Subject: Air gripper for our assembly cells

Hello,

We build small assembly cells in which robots and slides pick up machined parts. We need a two-jaw pneumatic gripper of the angular kind, whose jaws swing open and shut. We will take 1,000 a year.

The heaviest part is 0.75 kg. It must be held by friction alone, at a coefficient of 0.2 and with a safety factor of four, 40 mm ahead of the gripper's body. Smaller parts sit about 20 mm ahead of it. We grip some parts from outside and some from inside a hole, so we need power in both directions. Each jaw should swing 15° outward and 5° inward from parallel, in 0.15 s or less each way. The air is filtered, 6 bar in use and 7 bar at most. Expect 20 cycles a minute over two shifts, with some dust and oil mist.

Our stations leave room for 120 mm over the jaws, 70 x 70 mm behind them without air fittings, and 90 mm across the open jaws. The robot allows 850 g.

It has to fit what we already have:
- Flat adaptor plates, often larger than the gripper. They have two 1/4-20 screws on one diagonal of a 1.5 in square, and two 3/16 in dowels on the other diagonal, 21.5 mm apart along the gripper and 42.2 mm across it.
- Air fittings with 1/8 NPT threads.
- Our own fingers, each held by two No. 10 screws 3/4 in apart with a 5/32 in dowel midway. The two fingers meet on the gripper's middle plane.

The maker is a machine shop that works from bar, plate and sheet. It will not buy moulds or casting patterns for this quantity, and one fitter with hand tools and a small press should be able to put a gripper together.

Regards,
Cell engineering

## Design

**What 0.75 kg at 40 mm asks of the air**

Two fingers hold the part by friction, so each must press with 0.75 × 9.81 × 4 / (2 × 0.2) = 74 N. I put the jaw pivots 7.6 mm behind the front face, which makes the lever 47.6 mm and the torque 3.5 N·m at each jaw.

The gripper has to pull as well as push, so the cylinder is double acting. A spring return would leave one direction weak. A 32 mm bore with a 10 mm rod has 726 mm² on the rod side and pulls 435 N at 6 bar. Half goes to each jaw, on an arm of 22.9 mm. With a fifth allowed for friction, that is 0.8 × 218 × 22.9 = 4.0 N·m, or 84 N at the part.

A 25 mm bore pulls only 247 N. Even with the pivots pushed out until the jaws touch the 70 mm limit, an arm of 28.6 mm, it gives 59 N. It fails.

At 7 bar the piston pushes with 804 × 0.7 = 563 N. This inside grip is the worst case for the mechanism.

**Two arms that want the same place**

Each jaw is a bell crank: a finger forward, and an arm inward to the piston rod. Each arm's eye reaches 6.8 mm past the axis, so two arms in one plane would collide. They could be half-lapped, but then each eye would have half the thickness on the driving pin.

I stagger the jaws instead, 12.4 mm above and below the axis, in two 9.65 mm slots. A 15.2 mm web stays between them, steadies both pivot pins and guides the rod's nose. One jaw design, turned over, serves both sides. The price is two tilting loads, dealt with below.

**One cross pin, and the twist it brings**

A link between rod and arm would add a link and a pin for each jaw. A single hardened 5 x 40 dowel through the rod, working in a short slot in each arm, does the same job. Swinging from 5° in to 15° out takes 7.9 mm of piston travel, and the pin slides only 1.9 mm along each slot. The 5.1 mm slot gives 0.1 mm of play, a quarter of a degree at the jaw.

Bending in the pin, with the lever taken right to the axis, is 291 N × 12.4 mm / 12.3 mm³, about 295 MPa. The bending reverses in every cycle; ground hardened steel endures some 500 MPa of that, so the pin holds.

At 15° the two slots push the pin sideways in opposite directions, 24.9 mm apart. That twists the rod with 282 × tan 15° × 24.9 = 1.9 N·m, and a round rod cannot resist it. So the pin's lower end runs in a blind slot in a hardened guide, 20.5 mm from the axis, where it presses with 92 N. The pin's way through the web is 8 mm wide, so its sides never rub on aluminium. The guide's floor and the top cheek keep the pin captive with 0.6 mm of float.

**Jaws and pivots**

The slot decides the jaw's material. The upper jaw has about 7.9 mm of full contact with the pin, and line contact gives 0.418 × √(291 × 210,000 / (7.9 × 2.5)) = 735 MPa. An aluminium jaw would see about 520 MPa, above the point where 6061 starts to yield under a line load. The jaws are therefore hardened 42CrMo4. The finger is 12.7 x 9.5 mm to take your screws and dowel; its bending stress at a screw hole stays below 6.7 N·m / 239 mm³ = 28 MPa.

Each jaw turns on an oil-soaked bronze bush and a ground 6.35 mm pin. Your fingers meet on the middle plane, so a grip at the finger's middle hole, 19 mm ahead of the body, tilts the jaw with up to 250 N × 12.4 mm = 3.1 N·m, at 7 bar and 5° inward. That puts up to about 40 MPa on the bush's edge. The jaw stands still while it grips, but even then catalogues allow sintered bronze only some 20 to 50 MPa, so the bush isn't shown to hold. Before release its maker's limit must be had; if that is lower, a solid bronze bush must take its place.

**A cylinder bored into the body**

A separate cylinder would add a front head, a coupling and a joint to align. Boring it into the jaw block saves all three. The body is 6061-T6: it weighs about 0.46 kg, and in steel it would weigh 1.3 kg, over your limit by itself.

The bore is stepped and cut wholly from the rear, so cylinder, rod bush and seal seat share one axis. It widens from 32 to 33.2 to 35 mm, because two O-rings must pass an edge on their way in. The piston's ring, 32.8 mm across, clears the rear air drilling. The plug's ring, 33.8 mm across, clears the circlip groove. At 7 bar the plug pushes on its circlip with 866 × 0.7 = 606 N, which is 5.4 MPa on the groove's wall.

A 2 mm rubber bumper on each piston face ends the stroke, with a metal hub 0.4 mm behind it as a hard stop. The port drillings are flat-bottomed: over the plug's seat, a drill point would leave under 0.2 mm of wall.

**A flat plate has to seat**

The pivot pins go in from the underside and grip only in the top cheek. Their tapered tips stand 1.6 mm above the top, so that the whole 11.9 mm of cheek grips on full diameter. The underside is therefore the mounting face. Pins, guide and screws all lie 0.2 mm or more inside it, and a plate of any size seats. The top has the same hole pattern for a short bracket.

**A thousand a year from stock**

- **Body:** sawn from square bar, milled, bored and hard anodised. The jaw slots run straight across.
- **Jaws:** laser-cut blanks, milled all round, hardened, then ground on both faces and in the bush seat.
- **Pin guide:** milled, and hardened with the jaws.
- **Pivot pins and rod:** turned and ground, in 100Cr6 and stainless 303.
- **Piston and plug:** turned from aluminium, with the seal grooves cut in the first chucking.
- **Bumpers:** cut from nitrile sheet on a steel-rule die, which needs no mould.
- **Label:** laser cut from film.

Dowel, bushes, seals, screws and circlip are bought.

**Air only**

There are no cables. Two hoses run from the host's 5/2 valve to the ports on one side; the front port closes the jaws, the rear one opens them. Exhaust throttles on the host set the speed. At 80 mm/s the stroke takes 7.9 / 80 = 0.10 s.

**Assembly and service**

1. Rod seal and rod bush go in from the rear.
2. The jaws, with their bushes, slide in from the front, and the pivot pins are pressed in from below.
3. The rod enters from the front and the piston from the rear. With the piston fully forward the rod stands 5.5 mm out, so a spanner on its flats holds it while the piston screw is tightened.
4. With the gripper on its top and the jaws held open, the cross pin drops in from the underside, followed by the guide and its two screws.
5. Plug, circlip and label finish it.

Before any service the host's air is shut off and vented, and both hoses are taken off, so that both ends of the cylinder stand open; trapped air could throw the plug out with up to 606 N. For new piston seals, the circlip comes off and a screw in the plug's M4 thread draws the plug. The adaptor plate must come off before the cross pin can be reached.

**Against the brief**

- **Grip for 0.75 kg at 40 mm:** not shown yet. The sum gives 81 N at the worst jaw angle against 74 N, but the fifth allowed for friction is a guess. Friction may take 27% at most, which is to be tested before release. Below about 5.4 bar the margin is gone.
- **Power both ways:** met, 435 N closing and 483 N opening at 6 bar.
- **Swing 15° out, 5° in:** met at the bumpers, by the 7.9 mm stroke; the hard stops lie about 1° beyond each end.
- **0.15 s each way:** 0.10 s expected, to be tested.
- **7 bar:** to be tested, by a leak test on every gripper; the jaws' bushes aren't shown to hold until their maker's limit is had. The thinnest port wall is 0.9 mm, beside the plug's flange.
- **20 cycles a minute, two shifts:** 4.8 million cycles in 250 days. Wear of slots and bushes is to be tested.
- **Dust and oil mist:** nitrile suits the oil. The jaw slots are open to dust and rely on grease; to be tested.
- **Length 120 mm:** met, 105.6 at most.
- **70 x 70 mm:** met, 58.4 wide (about 63 over the open jaws at the front face) and 60.0 high over the pin tips.
- **90 mm across open jaws:** met, 80 on the bumpers and 82 on the hard stops.
- **850 g:** met by the gripper alone, 0.70 to 0.75 kg. The check valves are still to be chosen and weighed.
- **Adaptor plate, fittings, fingers:** met, with 1/4-20 threads on one diagonal of a 38.1 mm square and 3/16 in dowel holes 21.5 x 42.2 mm apart on the other, 1/8 NPT ports, and in each jaw two 5.1 mm screw holes 19.05 mm apart with a 5/32 in dowel hole midway. The taper thread is to be gauged on the part.
- **Shop and fitter:** met, with no moulds or patterns. Pressing in the pivot pins is estimated at 3.5 to 7 kN, to be tested on the small press.

The trade-offs are mine. Only air pressure holds the grip, so a burst hose drops the part: a safe hold without supply is missed. Before release, each port must get a pilot-operated check valve. It needs a hand vent, because it keeps its end of the cylinder full even with the hose off, and service must then begin at both vents. Still to be worked out are a valve that fits beside its twin on ports 22.2 mm apart, and a pilot line to each from the other port's hose, all weighing at most 850 − 750 = 100 g. The swing has to be timed, and the grip measured at 6 bar, with them on. The model still lacks these valves and their hand vents. There is no position sensing. A bracket on the top must stop short of the label and the pin tips, which leaves little metal in front of its first screw.

design.py (build123d, millimetres) builds the pieces and their assembly, and ends with product, the parts list, where each made piece names the folder of its shop programs. Its other words: bodies: what moves as one, the first standing still; joins: how the copies of a body hold; joints: a tree, each at 0 in the pose drawn; flexible: thin and springy; stops: copies that meet at the end of a range; loops: pins that close a linkage; order: each copy with the way it comes from, and how far; show: about six seconds of the product at work; along: threaded on before the wire is fixed; yearly: how many are made in a year; spec: the ratings, loads, sizes and flows of such a product; drives: what moves each axis; tools: tool points with their payload.

FILE: design.py
"""Double-acting angular gripper: a piston in the body swings two staggered bell-crank jaws through one cross pin."""

import math

from build123d import *


INCH = 25.4
LEAD_IN = 0.4  # chamfer at the mouth of a fit
EDGE_BREAK, FINE_BREAK = 0.3, 0.2
SEAL_RAMP = math.tan(math.radians(30))  # slope of the lead-ins for the O-rings and the rod's end
OVERSIZE = 0.04  # bushes are sold so much over their H7 seats, and are drawn with the bore that they close to
DRILL_POINT = 140

# Body: x runs from the front face to the rear along the cylinder's axis
BODY_L = 2.75 * INCH
BODY_W = 2.3 * INCH  # square in section
HALF_W = BODY_W / 2
WEB = 0.6 * INCH  # between the two jaw slots
JAW_SLOT = 0.38 * INCH
JAW_SLOT_DEPTH = 18.5
CHEEK = HALF_W - WEB / 2 - JAW_SLOT
JAW_Z = (WEB + JAW_SLOT) / 2  # each jaw's middle plane, from the axis
RELIEF_L, RELIEF_DEPTH = 30, 23.5  # room for the arm's eye in each slot's floor

# Pivots: ground 1/4 in pins in 1/4 x 5/16 x 3/8 in bushes
PIVOT_X, PIVOT_Y = 0.3 * INCH, 0.9 * INCH
PIVOT_D = INCH / 4
PIVOT_L, PIVOT_SUNK = 59.8, 0.2  # the flat end lies so far inside the mounting face
PIVOT_TAPER, PIVOT_TIP_D, PIVOT_TIP_R = 1.6, 4.8, 0.5
PIVOT_PRESS_D, PIVOT_SLIP_D = PIVOT_D - 0.02, PIVOT_D + 0.02  # tight in the top cheek alone, free in the web and the lower cheek
PIVOT_BUSH_OD, PIVOT_BUSH_L, PIVOT_PLAY = 5 / 16 * INCH, 3 / 8 * INCH, 0.02  # as long as the jaw is thick (h13, never proud)

# Mounting pattern: two 1/4-20 UNC threads and two 3/16 in dowel holes on crossed diagonals.
# On the top it takes a bracket that ends behind the label and the pivot pins' tips.
# The underside is the mounting face for a flat adaptor plate of any size: it has the same pattern, and nothing stands proud of it
MOUNT_X, MOUNT_SQUARE = 44.7, 1.5 * INCH
MOUNT_D, MOUNT_PITCH, MOUNT_DRILL, MOUNT_SINK = INCH / 4, INCH / 20, 5.1, 6.5
MOUNT_DEPTH, MOUNT_DRILL_DEPTH = 10, 13
DOWEL_D, DOWEL_DX, DOWEL_DY = 3 / 16 * INCH, 21.5, 42.2
DOWEL_DRILL, DOWEL_DEPTH, DOWEL_DRILL_DEPTH = 4.6, 8, 9
DOWEL_SINK = 5.1

# Air ports, 1/8-27 NPT (ASME B1.20.1): the front one closes the jaws, the rear one opens them
PORT_X, PORT_SPACING = 37.4, 7 / 8 * INCH
PORT_PITCH, PORT_TAPER, PORT_SINK = INCH / 27, 16, 12.2
PORT_GAUGE_D, PORT_HAND_TIGHT = 10.24, 4.1  # major diameter in the gauge plane, at the countersink's foot, and the length L1
PORT_D = PORT_GAUGE_D - PORT_HAND_TIGHT / 2 / PORT_TAPER  # the 1:16 thread is drawn plain, at its size midway along L1
PORT_DRILL, PORT_DEPTH, PORT_DRILL_DEPTH = 11 / 32 * INCH, 9.4, 10.85  # a fitting is wrench-tight 7.9 deep; flat floor
ORIFICE_D, ORIFICE_SHIFT = 2, 2  # the rear drilling lies so far ahead of its port's axis

# Jaw: the finger points to -x from the pivot, the arm to +y
JAW_T, FINGER_W = 3 / 8 * INCH, INCH / 2
JAW_L, HEEL = 2 * INCH, 5 / 16 * INCH
FINGER_L = JAW_L - HEEL
HEEL_R, THROAT_R = 0.8, INCH / 4
ARM_FRONT = 7.5  # the arm's front edge, ahead of the pivot
TOOL_X, TOOL_PITCH = 1.05 * INCH, 3 / 8 * INCH  # the finger's middle hole, from the pivot
TOOL_SCREW_D, TOOL_DOWEL_D, TOOL_DOWEL_SINK = 5.1, 5 / 32 * INCH, 4.3  # clearance for No. 10 screws; 5/32 in dowel
CAM_X, CAM_Y, CAM_RUN, CAM_W = 7.4, 22.7, 3, 5.1  # cam slot: its middle, between its centres, width
EYE_R, RAMP_FROM, RAMP_TO, ARM_R = 5.5, 12, 19.5, 6  # the arm's rear edge rises to the eye round the cam slot

# Swing of each jaw, outward from parallel
POSE = -3
CLOSED, OPEN = -5, 15


def drive_pin_x(swing):
    """Where the drive pin stands on the axis when the jaws have swung so far."""
    turn = math.radians(swing)
    return PIVOT_X + (CAM_X - PIVOT_Y * math.sin(turn)) / math.cos(turn)


STROKE = drive_pin_x(CLOSED) - drive_pin_x(OPEN)
DRIVE_PIN_D, DRIVE_PIN_L, DRIVE_HOLE_D = 5, 40, 5.03  # ISO 8734; it slips through the rod, captive between pin guide and top cheek

# Pin guide: a hardened shoe in the underside. Its blind slot takes the twist that the staggered jaws put on the rod. z runs up from its outer face
GUIDE_W, GUIDE_FLOOR, GUIDE_OVERRUN = 5.1, 5.7, 0.8  # the slot
GUIDE_X, GUIDE_RUN = drive_pin_x(OPEN) + STROKE / 2, STROKE + 2 * GUIDE_OVERRUN
GUIDE_BOSS_W, GUIDE_H, GUIDE_PLAY = 10, 11.4, 0.1  # the boss that locates it in the lower cheek
GUIDE_ROOT_R, GUIDE_LEAD = 0.5, 0.6  # the boss's root, and the seat's lead-in that clears it
FLANGE_L, FLANGE_W, FLANGE_T, FLANGE_R = 21, 28, 3, 5
FLANGE_GAP, GUIDE_SUNK = 0.2, 0.2  # room round the flange, and how far it lies inside the mounting face
PIN_WAY_W, PIN_WAY_L = 8, GUIDE_RUN + GUIDE_W  # the drive pin passes through the web without touching

# Guide screws, ISO 10642 M3 x 8, set with thread locker
GUIDE_SCREW_D, GUIDE_SCREW_PITCH, GUIDE_SCREW_L, GUIDE_SCREW_HEAD_D, GUIDE_SCREW_Y = 3, 0.5, 8, 6.72, 9
GUIDE_SCREW_CLEAR, GUIDE_SCREW_SUNK, GUIDE_SCREW_KEY, GUIDE_SCREW_KEY_DEPTH = 3.4, 0.1, 2, 1.3
GUIDE_DRILL, GUIDE_THREAD_DEPTH, GUIDE_DRILL_DEPTH = 2.5, 6, 7  # from the floor of the flange's pocket

# Cylinder. The rod seal's heel lies on the body's wall, and the bush behind it closes its groove
BORE_D, FLOOR_X, BORE_END_X = 32, 36, 55.2
ROD_SIZE, ROD_WAY_D, ROD_PLAY = 10, 10.1, 0.04
ROD_BUSH_OD, ROD_BUSH_L, ROD_BUSH_SUNK = 16, 8, 0.2  # ISO 2795 sintered bush 10 x 16 x 8
ROD_SEAL_OD, ROD_SEAL_H, ROD_SEAL_ROOM, ROD_SEAL_LIP = 14, 3, 3.3, 0.15  # U-cup 10 x 14 x 3
ROD_BUSH_X = FLOOR_X - ROD_BUSH_SUNK - ROD_BUSH_L
ROD_SEAL_X = ROD_BUSH_X - ROD_SEAL_ROOM

# Rear closure: a stepped plug and a DIN 472 ring 35 x 1.5. Each step of the bore is wider than the O-ring that has to pass it:
# the piston's (32.8 outside) clears the air drilling in the plug's seat, and the plug's (33.8) clears the ring's groove
PLUG_SEAT_D, SEAT_MOUTH_D, RING_BORE_D, RING_MOUTH_D = 33.2, 34, 35, 36
RING_T, RING_GROOVE_D, RING_GROOVE_W, RING_LAND = 1.5, 37, 1.6, 3
RING_LUG, RING_BACK, RING_HOLE, RING_GAP = 5.4, 3.4, 2.5, 6.8
PLUG_FLANGE, PLUG_SPIGOT, PLUG_PLAY, PLUG_BOSS_D = 2, 4.3, 0.08, 29
PLUG_SEAL_ID, PLUG_SEAL_CORD, PLUG_GROOVE_D, PLUG_GROOVE_W, PLUG_LAND = 30, 1.5, 30.8, 2.1, 1.2
PULLER_D, PULLER_PITCH, PULLER_DRILL, PULLER_SINK = 4, 0.7, 3.3, 4.4  # blind M4 thread to draw the plug by
PULLER_DEPTH, PULLER_DRILL_DEPTH = 5.2, 6.3
RING_X = BODY_L - RING_LAND - RING_GROOVE_W
SHOULDER_X = RING_X - PLUG_FLANGE
PLUG_X = SHOULDER_X - PLUG_SPIGOT

# Piston: z runs to the rear from the face that carries the front bumper
PISTON_D, PISTON_LAND = 31.8, 2.5
PISTON_SEAL_ID, PISTON_SEAL_CORD, PISTON_GROOVE_D, PISTON_GROOVE_W = 26.5, 3, 26.8, 4
BUMPER_OD, BUMPER_T, BUMPER_VENT = 28, 2, 20  # one on each face; a gap of so many degrees lets air in under it when it is seated
HUB_D, HUB_H = 20, 1.6  # each hub meets its end of the cylinder before the bumper is crushed
SOCKET_Z = 5.5  # the floor on which the rod's end bears
SOCKET_SEAL_ID, SOCKET_SEAL_CORD, SOCKET_GROOVE_D, SOCKET_GROOVE_W = 9.5, 1.5, 12.4, 2.1  # shuts the way through the screw hole
PISTON_L = 2 * PISTON_LAND + PISTON_GROOVE_W
PISTON_OPEN_X = FLOOR_X + BUMPER_T
PLUG_BOSS_H = PLUG_X - (PISTON_OPEN_X + STROKE + PISTON_L + BUMPER_T)  # the piston's rear stop

# Piston screw, ISO 10642 M5 x 12, set with thread locker
SCREW_D, SCREW_PITCH, SCREW_L, SCREW_HEAD_D = 5, 0.8, 12, 11.2
SCREW_CLEAR, SCREW_SUNK, SCREW_KEY, SCREW_KEY_DEPTH = 5.5, 0.3, 3, 2.3

# Rod: z runs to the rear, and ends at 0
ROD_D, ROD_L, ROD_TAPER = 9.98, 49, 1  # 10 f7
ROD_DRILL, ROD_THREAD_DEPTH, ROD_DRILL_DEPTH = 4.2, 8.5, 10.5
ROD_PIN_Z = drive_pin_x(OPEN) - (PISTON_OPEN_X + SOCKET_Z)
ROD_PIN_SINK = 6.8
ROD_FLATS, ROD_FLAT_L = 8, 4  # spanner flats, parallel with the cross hole; they stand out of the body with the jaws open

LABEL_X, LABEL_L, LABEL_W, LABEL_R, LABEL_T = 13.1, 31, 0.6 * INCH, 1.2, 0.1

PIVOTS = [(PIVOT_X, side * PIVOT_Y) for side in (-1, 1)]
MOUNTS = [(MOUNT_X + side * MOUNT_SQUARE / 2, -side * MOUNT_SQUARE / 2) for side in (-1, 1)]
DOWELS = [(MOUNT_X + side * DOWEL_DX / 2, side * DOWEL_DY / 2) for side in (-1, 1)]
MOUNT_FACES = [Location((0, 0, HALF_W)), Location((0, 0, -HALF_W), (180, 0, 0))]  # the top, and the underside
PORTS = [PORT_X, PORT_X + PORT_SPACING]
ORIFICES = [PORTS[0], PORTS[1] - ORIFICE_SHIFT]
GUIDE_SCREWS = [(0, side * GUIDE_SCREW_Y) for side in (-1, 1)]
TOOL_SCREWS = [(-TOOL_X + side * TOOL_PITCH, 0) for side in (-1, 1)]
ON_BASE = (Align.CENTER, Align.CENTER, Align.MIN)


def point_length(d):
    """Length of a drill's cone."""
    return d / 2 / math.tan(math.radians(DRILL_POINT / 2))


def ramp_length(d, mouth):
    """Length of a seal's lead-in that opens from d to mouth."""
    return (mouth - d) / 2 / SEAL_RAMP


def blind_hole(d, depth, drill, drill_depth, sink, flat=False):
    """A countersunk hole, tapped or reamed to depth, that ends flat or in its drill's point. It runs down from z = 0."""
    with BuildPart(mode=Mode.PRIVATE) as hole:
        with BuildSketch(Plane.XZ):
            Polygon((0, 0), (0, -drill_depth - (0 if flat else point_length(drill))), (drill / 2, -drill_depth), (drill / 2, -depth),
                    (d / 2, -depth), (d / 2, (d - sink) / 2), (sink / 2, 0), align=None)
        revolve(axis=Axis.Z)
    return hole.part


def make_body():
    mount_hole = blind_hole(MOUNT_D, MOUNT_DEPTH, MOUNT_DRILL, MOUNT_DRILL_DEPTH, MOUNT_SINK)
    dowel_hole = blind_hole(DOWEL_D, DOWEL_DEPTH, DOWEL_DRILL, DOWEL_DRILL_DEPTH, DOWEL_SINK)
    guide_hole = blind_hole(GUIDE_SCREW_D, GUIDE_THREAD_DEPTH, GUIDE_DRILL, GUIDE_DRILL_DEPTH, GUIDE_SCREW_CLEAR)
    port = blind_hole(PORT_D, PORT_DEPTH, PORT_DRILL, PORT_DRILL_DEPTH, PORT_SINK, flat=True)
    way, bush, seal = ROD_WAY_D / 2, ROD_BUSH_OD / 2, ROD_SEAL_OD / 2
    bore, seat, ring, groove = BORE_D / 2, PLUG_SEAT_D / 2, RING_BORE_D / 2, RING_GROOVE_D / 2
    with BuildPart() as body:
        Box(BODY_L, BODY_W, BODY_W, align=(Align.MIN, Align.CENTER, Align.CENTER))
        chamfer(body.edges(), FINE_BREAK)

        # the stepped bore, from the rear: ring groove, plug seat, cylinder, bush seat, seal groove, rod way
        with BuildSketch():
            Polygon((0, 0), (BODY_L, 0), (BODY_L, RING_MOUTH_D / 2), (BODY_L - ramp_length(RING_BORE_D, RING_MOUTH_D), ring),
                    (RING_X + RING_GROOVE_W, ring), (RING_X + RING_GROOVE_W, groove), (RING_X, groove), (RING_X, ring), (SHOULDER_X, ring),
                    (SHOULDER_X, SEAT_MOUTH_D / 2), (SHOULDER_X - ramp_length(PLUG_SEAT_D, SEAT_MOUTH_D), seat),
                    (BORE_END_X + ramp_length(BORE_D, PLUG_SEAT_D), seat), (BORE_END_X, bore), (FLOOR_X, bore),
                    (FLOOR_X, bush + LEAD_IN), (FLOOR_X - LEAD_IN, bush), (ROD_BUSH_X, bush),
                    (ROD_BUSH_X, seal + EDGE_BREAK), (ROD_BUSH_X - EDGE_BREAK, seal), (ROD_SEAL_X, seal),
                    (ROD_SEAL_X, way), (LEAD_IN, way), (0, way + LEAD_IN), align=None)
        revolve(axis=Axis.X, mode=Mode.SUBTRACT)

        # two jaw slots, each with broken lips and a relief in its floor
        with BuildSketch(Plane.YZ):
            with Locations((0, JAW_Z), (0, -JAW_Z)):
                Rectangle(BODY_W, JAW_SLOT)
        extrude(amount=JAW_SLOT_DEPTH, mode=Mode.SUBTRACT)
        with BuildSketch(Plane.XZ):
            with Locations((0, JAW_Z), (0, -JAW_Z)):
                RegularPolygon(JAW_SLOT / 2 + EDGE_BREAK, 4)
        extrude(amount=HALF_W, both=True, mode=Mode.SUBTRACT)
        with BuildSketch(Plane.YZ):
            with Locations((0, JAW_Z), (0, -JAW_Z)):
                SlotOverall(RELIEF_L, JAW_SLOT)
        extrude(amount=RELIEF_DEPTH, mode=Mode.SUBTRACT)

        # from the underside: the pin guide's pocket, seat and threads, and the drive pin's way through the web
        pocket = Plane(origin=(GUIDE_X, 0, FLANGE_T + GUIDE_SUNK - HALF_W), x_dir=(1, 0, 0), z_dir=(0, 0, 1))
        with BuildSketch(pocket):
            RectangleRounded(FLANGE_L + 2 * FLANGE_GAP, FLANGE_W + 2 * FLANGE_GAP, FLANGE_R + FLANGE_GAP)
        extrude(amount=-FLANGE_T - GUIDE_SUNK, mode=Mode.SUBTRACT)
        with BuildSketch(pocket):
            SlotCenterToCenter(GUIDE_RUN, GUIDE_BOSS_W + GUIDE_PLAY)
        extrude(amount=CHEEK - FLANGE_T, mode=Mode.SUBTRACT)
        chamfer(body.faces().filter_by(Plane.XY).sort_by(Axis.Z)[1].inner_wires()[0].edges(), GUIDE_LEAD)
        with Locations(*[pocket.location * Location((x, y, 0), (180, 0, 0)) for x, y in GUIDE_SCREWS]):
            add(guide_hole, mode=Mode.SUBTRACT)
        with BuildSketch():
            with Locations((GUIDE_X, 0)):
                SlotOverall(PIN_WAY_L, PIN_WAY_W)
        extrude(amount=JAW_Z, both=True, mode=Mode.SUBTRACT)

        # pivot holes, with the lead-in on the underside
        with Locations(*[Location((x, y, -HALF_W), (180, 0, 0)) for x, y in PIVOTS]):
            Hole(PIVOT_PRESS_D / 2)
            CounterSinkHole(PIVOT_SLIP_D / 2, PIVOT_D / 2 + LEAD_IN, HALF_W + JAW_Z, counter_sink_angle=90)

        with Locations(*MOUNT_FACES):
            with Locations(*MOUNTS):
                add(mount_hole, mode=Mode.SUBTRACT)
            with Locations(*DOWELS):
                add(dowel_hole, mode=Mode.SUBTRACT)
        with Locations(*[Location((x, -HALF_W, 0), (90, 0, 0)) for x in PORTS]):
            add(port, mode=Mode.SUBTRACT)
        with Locations(*[Location((x, -HALF_W, 0), (90, 0, 0)) for x in ORIFICES]):
            Hole(ORIFICE_D / 2, HALF_W)
    return body.part


def jaw_outline():
    side, arm_end, eye = FINGER_W / 2, CAM_Y + CAM_RUN / 2 + EYE_R, CAM_X + EYE_R
    corners = [((-FINGER_L, -side), 0), ((HEEL, -side), HEEL_R), ((HEEL, RAMP_FROM), ARM_R), ((eye, RAMP_TO), EYE_R), ((eye, arm_end), EYE_R),
               ((-ARM_FRONT, arm_end), ARM_R), ((-ARM_FRONT, side), THROAT_R), ((-FINGER_L, side), 0)]
    with BuildSketch(mode=Mode.PRIVATE) as outline:
        Polygon(*[corner for corner, _ in corners], align=None)
        for corner, radius in corners:
            if radius:
                fillet(outline.vertices().sort_by_distance((*corner, 0))[0], radius)
    return outline.sketch


def make_jaw():
    outline = jaw_outline()
    with BuildPart() as jaw:
        extrude(outline, amount=JAW_T / 2, both=True)
        chamfer(jaw.faces().filter_by(Plane.XY).edges(), FINE_BREAK)
        with BuildSketch():
            with Locations((CAM_X, CAM_Y)):
                SlotCenterToCenter(CAM_RUN, CAM_W, rotation=90)
        extrude(amount=JAW_T / 2, both=True, mode=Mode.SUBTRACT)
        chamfer([edge for face in jaw.faces().filter_by(Plane.XY) for edge in face.inner_wires()[0].edges()], EDGE_BREAK)
        with Locations((0, 0, JAW_T / 2)):  # bush seat and screw holes are countersunk on one side
            CounterSinkHole(PIVOT_BUSH_OD / 2, PIVOT_BUSH_OD / 2 + EDGE_BREAK, counter_sink_angle=90)
            with Locations(*TOOL_SCREWS):
                CounterSinkHole(TOOL_SCREW_D / 2, TOOL_SCREW_D / 2 + EDGE_BREAK, counter_sink_angle=90)
        with Locations((-TOOL_X, 0, JAW_T / 2), Location((-TOOL_X, 0, -JAW_T / 2), (180, 0, 0))):
            CounterSinkHole(TOOL_DOWEL_D / 2, TOOL_DOWEL_SINK / 2, counter_sink_angle=90)
    return jaw.part


def make_rod():
    thread = blind_hole(SCREW_D, ROD_THREAD_DEPTH, ROD_DRILL, ROD_DRILL_DEPTH, SCREW_CLEAR)
    r = ROD_D / 2
    with BuildPart() as rod:
        with BuildSketch(Plane.XZ):  # the rear end is tapered to pass the seal
            Polygon((0, 0), (0, -ROD_L), (r - LEAD_IN, -ROD_L), (r, LEAD_IN - ROD_L), (r, -ROD_TAPER), (r - ROD_TAPER * SEAL_RAMP, 0), align=None)
        revolve(axis=Axis.Z)
        add(thread, mode=Mode.SUBTRACT)
        with Locations(*[Location((side * r, 0, ROD_PIN_Z), (0, side * 90, 0)) for side in (-1, 1)]):
            CounterSinkHole(DRIVE_HOLE_D / 2, ROD_PIN_SINK / 2, counter_sink_angle=90)
        with BuildSketch(Plane.XY.offset(-ROD_L)):  # spanner flats
            Circle(ROD_D)
            Rectangle(2 * ROD_D, ROD_FLATS, mode=Mode.SUBTRACT)
        extrude(amount=ROD_FLAT_L, mode=Mode.SUBTRACT)
    return rod.part


def make_pin_guide():
    with BuildPart() as guide:
        with BuildSketch():
            RectangleRounded(FLANGE_L, FLANGE_W, FLANGE_R)
        extrude(amount=FLANGE_T)
        with BuildSketch():
            SlotCenterToCenter(GUIDE_RUN, GUIDE_BOSS_W)
        extrude(amount=GUIDE_H)
        fillet(guide.faces().filter_by(Plane.XY).sort_by(Axis.Z)[1].inner_wires()[0].edges(), GUIDE_ROOT_R)
        with BuildSketch(Plane.XY.offset(GUIDE_FLOOR)):
            SlotCenterToCenter(GUIDE_RUN, GUIDE_W)
        extrude(amount=GUIDE_H, mode=Mode.SUBTRACT)
        chamfer(guide.faces().sort_by(Axis.Z)[-1].edges(), LEAD_IN)
        with Locations(*[Location((x, y, 0), (180, 0, 0)) for x, y in GUIDE_SCREWS]):
            CounterSinkHole(GUIDE_SCREW_CLEAR / 2, GUIDE_SCREW_HEAD_D / 2 + GUIDE_SCREW_SUNK, counter_sink_angle=90)
    return guide.part


def make_piston():
    r, hub, root, socket = PISTON_D / 2, HUB_D / 2, PISTON_GROOVE_D / 2, (ROD_D + ROD_PLAY) / 2
    groove_end, gland, rear = PISTON_LAND + PISTON_GROOVE_W, SOCKET_GROOVE_D / 2, PISTON_L + HUB_H
    with BuildPart() as piston:
        with BuildSketch(Plane.XZ):  # rod socket with its seal groove, front hub and land, seal groove, rear land and hub
            Polygon((0, SOCKET_Z), (socket, SOCKET_Z), (socket, SOCKET_GROOVE_W), (gland, SOCKET_GROOVE_W), (gland, 0), (socket, 0),
                    (socket, LEAD_IN - HUB_H), (socket + LEAD_IN, -HUB_H),
                    (hub - EDGE_BREAK, -HUB_H), (hub, EDGE_BREAK - HUB_H), (hub, 0),
                    (r - LEAD_IN, 0), (r, LEAD_IN), (r, PISTON_LAND),
                    (root, PISTON_LAND), (root, groove_end), (r, groove_end),
                    (r, PISTON_L - LEAD_IN), (r - LEAD_IN, PISTON_L),
                    (hub, PISTON_L), (hub, rear - EDGE_BREAK), (hub - EDGE_BREAK, rear), (0, rear), align=None)
        revolve(axis=Axis.Z)
        with Locations((0, 0, rear)):
            CounterSinkHole(SCREW_CLEAR / 2, SCREW_HEAD_D / 2 + SCREW_SUNK, counter_sink_angle=90)
    return piston.part


def make_plug():
    puller = blind_hole(PULLER_D, PULLER_DEPTH, PULLER_DRILL, PULLER_DRILL_DEPTH, PULLER_SINK)
    r, flange, root, boss = (PLUG_SEAT_D - PLUG_PLAY) / 2, (RING_BORE_D - PLUG_PLAY) / 2, PLUG_GROOVE_D / 2, PLUG_BOSS_D / 2
    groove_end, outside = PLUG_LAND + PLUG_GROOVE_W, PLUG_SPIGOT + PLUG_FLANGE
    with BuildPart() as plug:
        with BuildSketch(Plane.XZ):  # stop boss, spigot with its seal groove, and the flange that lets it in one way only
            Polygon((0, -PLUG_BOSS_H), (boss - LEAD_IN, -PLUG_BOSS_H), (boss, LEAD_IN - PLUG_BOSS_H), (boss, 0),
                    (r - EDGE_BREAK, 0), (r, EDGE_BREAK), (r, PLUG_LAND), (root, PLUG_LAND), (root, groove_end), (r, groove_end),
                    (r, PLUG_SPIGOT), (flange, PLUG_SPIGOT), (flange, outside), (0, outside), align=None)
        revolve(axis=Axis.Z)
        with Locations((0, 0, outside)):
            add(puller, mode=Mode.SUBTRACT)
    return plug.part


def make_bumper():
    with BuildPart() as bumper:
        with BuildSketch(Plane.XZ):
            Polygon((HUB_D / 2, 0), (BUMPER_OD / 2, 0), (BUMPER_OD / 2, BUMPER_T), (HUB_D / 2, BUMPER_T), align=None)
        revolve(axis=Axis.Z, revolution_arc=360 - BUMPER_VENT)
    return bumper.part


def make_label():
    with BuildPart() as label:
        with BuildSketch():
            RectangleRounded(LABEL_W, LABEL_L, LABEL_R)
        extrude(amount=LABEL_T)
    return label.part


def make_pivot_pin():
    r, tip = PIVOT_D / 2, (PIVOT_TIP_D / 2, PIVOT_L)
    with BuildPart() as pin:
        with BuildSketch(Plane.XZ) as section:  # the tapered end leads through cheek, bush and web
            Polygon((0, 0), (r - EDGE_BREAK, 0), (r, EDGE_BREAK), (r, PIVOT_L - PIVOT_TAPER), tip, (0, PIVOT_L), align=None)
            fillet(section.vertices().sort_by_distance((*tip, 0))[0], PIVOT_TIP_R)
        revolve(axis=Axis.Z)
    return pin.part


def make_drive_pin():
    r, lead = DRIVE_PIN_D / 2, 2 * LEAD_IN
    with BuildPart() as pin:
        with BuildSketch(Plane.XZ) as section:  # it stands on its struck end, the 15 degree lead up
            Polygon((0, 0), (r, 0), (r, DRIVE_PIN_L - lead), (r - lead * math.tan(math.radians(15)), DRIVE_PIN_L), (0, DRIVE_PIN_L), align=None)
            fillet(section.vertices().sort_by_distance((r, 0, 0))[0], LEAD_IN)
        revolve(axis=Axis.Z)
    return pin.part


def sleeve(bore, outside, length, edge):
    with BuildPart() as part:
        Cylinder(outside / 2, length, align=ON_BASE)
        Hole(bore / 2)
        chamfer(part.edges().filter_by(GeomType.CIRCLE), edge)
    return part.part


def make_pivot_bush():
    return sleeve(PIVOT_D + PIVOT_PLAY, PIVOT_BUSH_OD + OVERSIZE, PIVOT_BUSH_L, FINE_BREAK)


def make_rod_bush():
    return sleeve(ROD_D + ROD_PLAY, ROD_BUSH_OD + OVERSIZE, ROD_BUSH_L, EDGE_BREAK)


def o_ring(bore, cord):
    with BuildPart() as ring:
        Torus((bore + cord) / 2, cord / 2)
    return ring.part


def make_piston_seal():
    return o_ring(PISTON_SEAL_ID, PISTON_SEAL_CORD)


def make_socket_seal():
    return o_ring(SOCKET_SEAL_ID, SOCKET_SEAL_CORD)


def make_plug_seal():
    return o_ring(PLUG_SEAL_ID, PLUG_SEAL_CORD)


def make_rod_seal():
    inner, outer, h = ROD_SIZE / 2, ROD_SEAL_OD / 2, ROD_SEAL_H
    middle, lip = (inner + outer) / 2, (outer - inner) / 4
    with BuildPart() as seal:
        with BuildSketch(Plane.XZ):  # heel at z = 0; the two lips stand out so that they press
            Polygon((inner + 0.1, 0), (outer - 0.1, 0), (outer - 0.1, 0.4 * h), (outer + ROD_SEAL_LIP, 0.85 * h), (outer - 0.1, h), (middle + lip, h),
                    (middle, 0.5 * h), (middle - lip, h), (inner + 0.1, h), (inner - ROD_SEAL_LIP, 0.85 * h), (inner + 0.1, 0.4 * h), align=None)
        revolve(axis=Axis.Z)
    return seal.part


def countersunk_screw(d, length, head_d, key, key_depth):
    r, head, tip = d / 2, head_d / 2, d / 10
    with BuildPart() as screw:
        with BuildSketch(Plane.XZ):
            Polygon((0, 0), (0, -length), (r - tip, -length), (r, tip - length), (r, r - head), (head, 0), align=None)
        revolve(axis=Axis.Z)
        with BuildSketch():
            RegularPolygon(key / 2, 6, major_radius=False)
        extrude(amount=-key_depth, mode=Mode.SUBTRACT)
    return screw.part


def make_piston_screw():
    return countersunk_screw(SCREW_D, SCREW_L, SCREW_HEAD_D, SCREW_KEY, SCREW_KEY_DEPTH)


def make_guide_screw():
    return countersunk_screw(GUIDE_SCREW_D, GUIDE_SCREW_L, GUIDE_SCREW_HEAD_D, GUIDE_SCREW_KEY, GUIDE_SCREW_KEY_DEPTH)


def make_retaining_ring():
    outer = RING_GROOVE_D / 2
    reach, across = outer - RING_LUG + RING_HOLE, RING_GAP / 2 + RING_HOLE  # a plier hole from the ring's middle, and from the gap's
    turn = math.asin(across / reach)
    with BuildPart() as ring:
        with BuildSketch() as flat:
            Circle(outer + RING_BACK)
            with Locations((0, -0.2 * RING_BACK)):
                Circle(outer - 0.8 * RING_BACK, mode=Mode.SUBTRACT)  # off centre: the ring thins toward its lugs
            with Locations(Location((0, 0, 0), (0, 0, math.degrees(turn)))):
                with Locations((-RING_GAP / 4, -outer)):
                    Rectangle(2 * RING_HOLE + RING_GAP / 2, 2 * RING_LUG)
            mirror(about=Plane.YZ)
            Circle(outer, mode=Mode.INTERSECT)
            Rectangle(RING_GAP, 2 * outer, align=(Align.CENTER, Align.MAX), mode=Mode.SUBTRACT)
            fillet(flat.vertices(), 0.2 * RING_BACK)
            with Locations(*[(side * across, -reach * math.cos(turn)) for side in (-1, 1)]):
                Circle(RING_HOLE / 2, mode=Mode.SUBTRACT)
        extrude(amount=RING_T)
    return ring.part


def on_axis(x):
    """The place of a round piece on the cylinder's axis, its z to the rear."""
    return Location((x, 0, HALF_W), (0, 90, 0))


PIN_X = drive_pin_x(POSE)
PISTON_X = PISTON_OPEN_X + PIN_X - drive_pin_x(OPEN)
TO_OPEN, TO_CLOSED = PIN_X - drive_pin_x(OPEN), PIN_X - drive_pin_x(CLOSED)  # piston travel, forward positive
NEAR_JAW = Location((PIVOT_X, -PIVOT_Y, HALF_W + JAW_Z), (0, 0, POSE))
FAR_JAW = Location((PIVOT_X, PIVOT_Y, HALF_W - JAW_Z), (180, 0, POSE))  # the same jaw, turned over
GUIDE = Location((GUIDE_X, 0, GUIDE_SUNK))

if __name__ == "__main__":
    jaw, pivot_bush, pivot_pin, bumper, guide_screw = make_jaw(), make_pivot_bush(), make_pivot_pin(), make_bumper(), make_guide_screw()
    assembly = Compound(children=[
        Location((0, 0, HALF_W)) * make_body(),  # Body-1
        *[place * jaw for place in (NEAR_JAW, FAR_JAW)],  # Jaw
        *[place * Location((0, 0, -PIVOT_BUSH_L / 2)) * pivot_bush for place in (NEAR_JAW, FAR_JAW)],  # Pivot bush
        *[Location((x, y, PIVOT_SUNK)) * pivot_pin for x, y in PIVOTS],  # Pivot pin
        on_axis(ROD_SEAL_X) * make_rod_seal(),  # Rod seal-1
        on_axis(ROD_BUSH_X) * make_rod_bush(),  # Rod bush-1
        on_axis(PISTON_X + SOCKET_Z) * make_rod(),  # Rod-1
        Location((PIN_X, 0, GUIDE_SUNK + GUIDE_FLOOR)) * make_drive_pin(),  # Drive pin-1
        GUIDE * make_pin_guide(),  # Pin guide-1
        *[GUIDE * Location((x, y, GUIDE_SCREW_SUNK), (180, 0, 0)) * guide_screw for x, y in GUIDE_SCREWS],  # Guide screw
        on_axis(PISTON_X) * make_piston(),  # Piston-1
        *[on_axis(x) * bumper for x in (PISTON_X - BUMPER_T, PISTON_X + PISTON_L)],  # Bumper
        on_axis(PISTON_X + PISTON_L / 2) * make_piston_seal(),  # Piston seal-1
        on_axis(PISTON_X + SOCKET_GROOVE_W / 2) * make_socket_seal(),  # Socket seal-1
        on_axis(PISTON_X + PISTON_L + HUB_H - SCREW_SUNK) * make_piston_screw(),  # Piston screw-1
        on_axis(PLUG_X) * make_plug(),  # Bore plug-1
        on_axis(PLUG_X + PLUG_LAND + PLUG_GROOVE_W / 2) * make_plug_seal(),  # Plug seal-1
        on_axis(RING_X + (RING_GROOVE_W - RING_T) / 2) * make_retaining_ring(),  # Retaining ring-1
        Location((LABEL_X, 0, BODY_W)) * make_label(),  # Label-1
    ])

# Supply: filtered air from the host's 5/2 valve, 6 bar in use and 7 at most; the host's exhaust throttles set the speed. The rear port
# opens the jaws and the front port closes them, each through its own drilling. There is no cable, board, sensor or electric part.
# Bore, seals, rod way, jaw faces, cam slots and pin guide are greased at assembly.
WORKING_BAR, MOST_BAR = 6, 7
PULL_AREA = math.pi / 4 * (BORE_D**2 - ROD_SIZE**2)
PULL = round(PULL_AREA * WORKING_BAR / 10)  # N, closing, before the seals' friction; opening gives a ninth more
GRIP_TORQUE = round(0.8 * PULL / 2 * PIVOT_Y)  # N mm at each jaw, after friction
GRIP_FORCE = round(PULL_AREA * MOST_BAR / 10 / 2 * PIVOT_Y / TOOL_X)
GRIP_POINTS = [list((place * Location((-TOOL_X, FINGER_W / 2, -JAW_Z))).position) for place in (NEAR_JAW, FAR_JAW)]  # the tooling meets on the middle plane
PAYLOAD_KG = 0.75
SWING = [CLOSED - POSE, OPEN - POSE]
CAM_WAY = [-math.sin(math.radians(POSE)), math.cos(math.radians(POSE)), 0]
TO_PARALLEL = PIN_X - drive_pin_x(0)
FRONT, REAR, BELOW, ABOVE = [-1, 0, 0], [1, 0, 0], [0, 0, -1], [0, 0, 1]

product = {
    "name": "Angular pneumatic gripper, 32 mm bore",
    "yearly": 1000,
    "pieces": {
        "Body": {"folder": "body", "material": "aluminium 6061-T6", "finish": "#2a2523 anodised aluminium"},
        "Jaw": {"folder": "jaw", "material": "alloy steel 42CrMo4", "finish": "#2f2d29 blackened steel"},
        "Pivot pin": {"folder": "pivot_pin", "material": "bearing steel 100Cr6", "finish": "#505157 blackened steel"},
        "Rod": {"folder": "rod", "material": "stainless steel 303", "finish": "ground stainless steel"},
        "Pin guide": {"folder": "pin_guide", "material": "alloy steel 42CrMo4", "finish": "#2f2d29 blackened steel"},
        "Piston": {"folder": "piston", "material": "aluminium 6061-T6", "finish": "aluminium"},
        "Bore plug": {"folder": "bore_plug", "material": "aluminium 6061-T6", "finish": "#2a2523 anodised aluminium"},
        "Bumper": {"folder": "bumper", "material": "rubber NBR", "finish": "black rubber"},
        "Label": {"folder": "label", "material": "PET", "finish": "white plastic"},
        "Drive pin": {"bought": "hardened dowel pin 5 m6 x 40, steel, ISO 8734", "material": "hardened steel, 60 HRC", "finish": "ground steel", "grams": 6.1},
        "Pivot bush": {"bought": "sintered bronze bush 1/4 x 5/16 x 3/8 in", "material": "sintered bronze SINT-A50, oil-soaked", "finish": "bronze", "grams": 1.1},
        "Rod bush": {"bought": "sintered bronze bush 10 x 16 x 8", "material": "sintered bronze SINT-A50, oil-soaked", "finish": "bronze", "grams": 6.5},
        "Rod seal": {"bought": "pneumatic rod seal 10 x 14 x 3, NBR u-cup, 12 bar", "material": "rubber NBR", "finish": "black rubber", "grams": 0.25},
        "Piston seal": {"bought": "ORING 26.5x3", "material": "rubber NBR"},
        "Socket seal": {"bought": "ORING 9.5x1.5", "material": "rubber NBR"},
        "Plug seal": {"bought": "ORING 30x1.5", "material": "rubber NBR"},
        "Piston screw": {"bought": "ISO10642 M5x12"},
        "Guide screw": {"bought": "ISO10642 M3x8"},
        "Retaining ring": {"bought": "bore circlip DIN 472 35 x 1.5, groove 37 x 1.6", "material": "spring steel", "finish": "blackened spring steel", "grams": 3.3, "flexible": True},
    },
    "bodies": {
        "body": ["Body-1"],
        "piston": ["Piston-1", "Rod-1", "Drive pin-1", "Piston screw-1", "Piston seal-1", "Socket seal-1", "Bumper-1", "Bumper-2"],
        "near jaw": ["Jaw-1", "Pivot bush-1"],
        "far jaw": ["Jaw-2", "Pivot bush-2"],
    },
    "joins": [
        ["Pivot pin-1", "Body-1", "press"], ["Pivot pin-2", "Body-1", "press"], ["Rod bush-1", "Body-1", "press"],
        ["Pivot bush-1", "Jaw-1", "press"], ["Pivot bush-2", "Jaw-2", "press"],
        ["Bumper-1", "Piston-1", "glue"], ["Bumper-2", "Piston-1", "glue"], ["Label-1", "Body-1", "glue"],
        ["Retaining ring-1", "Body-1", "snap"],
    ],
    "joints": [
        {"name": "stroke", "type": "slide", "on": "body", "moves": "piston", "at": [PISTON_X, 0, HALF_W], "axis": FRONT, "range": [TO_CLOSED, TO_OPEN]},
        {"name": "near swing", "type": "hinge", "on": "body", "moves": "near jaw", "at": list(NEAR_JAW.position), "axis": ABOVE, "range": SWING},
        {"name": "far swing", "type": "hinge", "on": "body", "moves": "far jaw", "at": list(FAR_JAW.position), "axis": BELOW, "range": SWING},
    ],
    "loops": [
        {"between": ["near jaw", "piston"], "type": "slot", "at": [PIN_X, 0, HALF_W + JAW_Z], "axis": ABOVE, "along": CAM_WAY},
        {"between": ["far jaw", "piston"], "type": "slot", "at": [PIN_X, 0, HALF_W - JAW_Z], "axis": ABOVE, "along": [CAM_WAY[0], -CAM_WAY[1], 0]},
    ],
    "stops": [
        {"joint": "stroke", "at": TO_OPEN, "between": ["Bumper-1", "Body-1"]},
        {"joint": "stroke", "at": TO_CLOSED, "between": ["Bumper-2", "Bore plug-1"]},
    ],
    "drives": [{"joint": "stroke", "by": ["Body-1", "Piston-1"], "rated": PULL, "peak": round(PULL_AREA * MOST_BAR / 10), "speed": 80}],
    "tools": [{"on": "Jaw-1", "at": [PIVOT_X - TOOL_X, 0, HALF_W], "payload_kg": PAYLOAD_KG}],  # one load that both jaws hold between them
    "order": [
        {"put": ["Body-1"]},
        {"put": ["Rod seal-1"], "from": REAR, "travel": 50},  # heel first, into its open groove
        {"put": ["Rod bush-1"], "from": REAR, "travel": 45},
        {"group": "near jaw", "steps": [{"put": ["Jaw-1"]}, {"put": ["Pivot bush-1"], "from": ABOVE, "travel": 15}]},
        {"put": ["@near jaw"], "from": FRONT, "travel": 30},
        {"group": "far jaw", "steps": [{"put": ["Jaw-2"]}, {"put": ["Pivot bush-2"], "from": BELOW, "travel": 15}]},
        {"put": ["@far jaw"], "from": FRONT, "travel": 30},
        {"put": ["Pivot pin-1", "Pivot pin-2"], "from": BELOW, "travel": 65},  # a stepped punch lands on the underside and sets their depth
        {"put": ["Rod-1"], "from": FRONT, "travel": 90},
        {"group": "piston", "steps": [
            {"put": ["Piston-1"]},
            {"put": ["Piston seal-1"], "from": REAR, "travel": 10},
            {"put": ["Socket seal-1"], "from": FRONT, "travel": 10},
            {"put": ["Bumper-1"], "from": FRONT, "travel": 10},
            {"put": ["Bumper-2"], "from": REAR, "travel": 10}]},
        {"put": ["@piston"], "from": REAR, "travel": 35},
        {"put": ["Piston screw-1"], "from": REAR, "travel": 35},  # tightened at the open stop, against the rod's flats
        {"put": ["Drive pin-1"], "from": BELOW, "travel": 50},  # the stop places the cross hole, the flats clock it, a nest holds the jaws open
        {"put": ["Pin guide-1"], "from": BELOW, "travel": 15},
        {"put": ["Guide screw-1", "Guide screw-2"], "from": BELOW, "travel": 12},
        {"group": "plug", "steps": [{"put": ["Bore plug-1"]}, {"put": ["Plug seal-1"], "from": FRONT, "travel": 10}]},
        {"put": ["@plug"], "from": REAR, "travel": 20},
        {"put": ["Retaining ring-1"], "from": REAR, "travel": 10},
        {"put": ["Label-1"], "from": ABOVE, "travel": 10},
    ],
    "show": [
        {"move": {"stroke": TO_OPEN}, "seconds": 1},
        {"move": {"stroke": TO_PARALLEL}, "seconds": 0.8},
        {"move": {"stroke": TO_PARALLEL}, "seconds": 0.8},
        {"move": {"stroke": TO_OPEN}, "seconds": 0.8},
        {"move": {"stroke": TO_CLOSED}, "seconds": 1},
        {"move": {"stroke": TO_OPEN}, "seconds": 0.8},
        {"move": {"stroke": 0}, "seconds": 0.8},
    ],
    "spec": {
        "grams": 700,
        "size": [105.4, BODY_W, PIVOT_SUNK + PIVOT_L],
        "mates": [["Body-1", "1/8 NPT"], ["Body-1", "1/4-20"]],
        # each jaw gets half of the piston's pull
        "work": [{"drive": "stroke", "by": "fluid", "out": out, "travel": OPEN - CLOSED, "newtons": GRIP_TORQUE, "rated": PULL / 2} for out in ("near swing", "far swing")],
        "loads": [
            {"in": "Body-1", "bar": MOST_BAR},
            {"on": "Jaw-1", "newtons": GRIP_FORCE, "way": [0, -1, 0], "at": GRIP_POINTS[0]},
            {"on": "Jaw-2", "newtons": GRIP_FORCE, "way": [0, 1, 0], "at": GRIP_POINTS[1]},
        ],
        "flows": [  # each passage ends in its chamber, and the air leaves again by the same port
            {"of": "air", "bar": MOST_BAR, "in": [PORTS[0], 2 - HALF_W, HALF_W], "out": [FLOOR_X + 1, BORE_D / 2 - 1.5, HALF_W], "bore": ORIFICE_D},
            {"of": "air", "bar": MOST_BAR, "in": [PORTS[1], 2 - HALF_W, HALF_W], "out": [ORIFICES[1], BORE_D / 2 - 0.5, HALF_W], "bore": ORIFICE_D},
        ],
    },
}
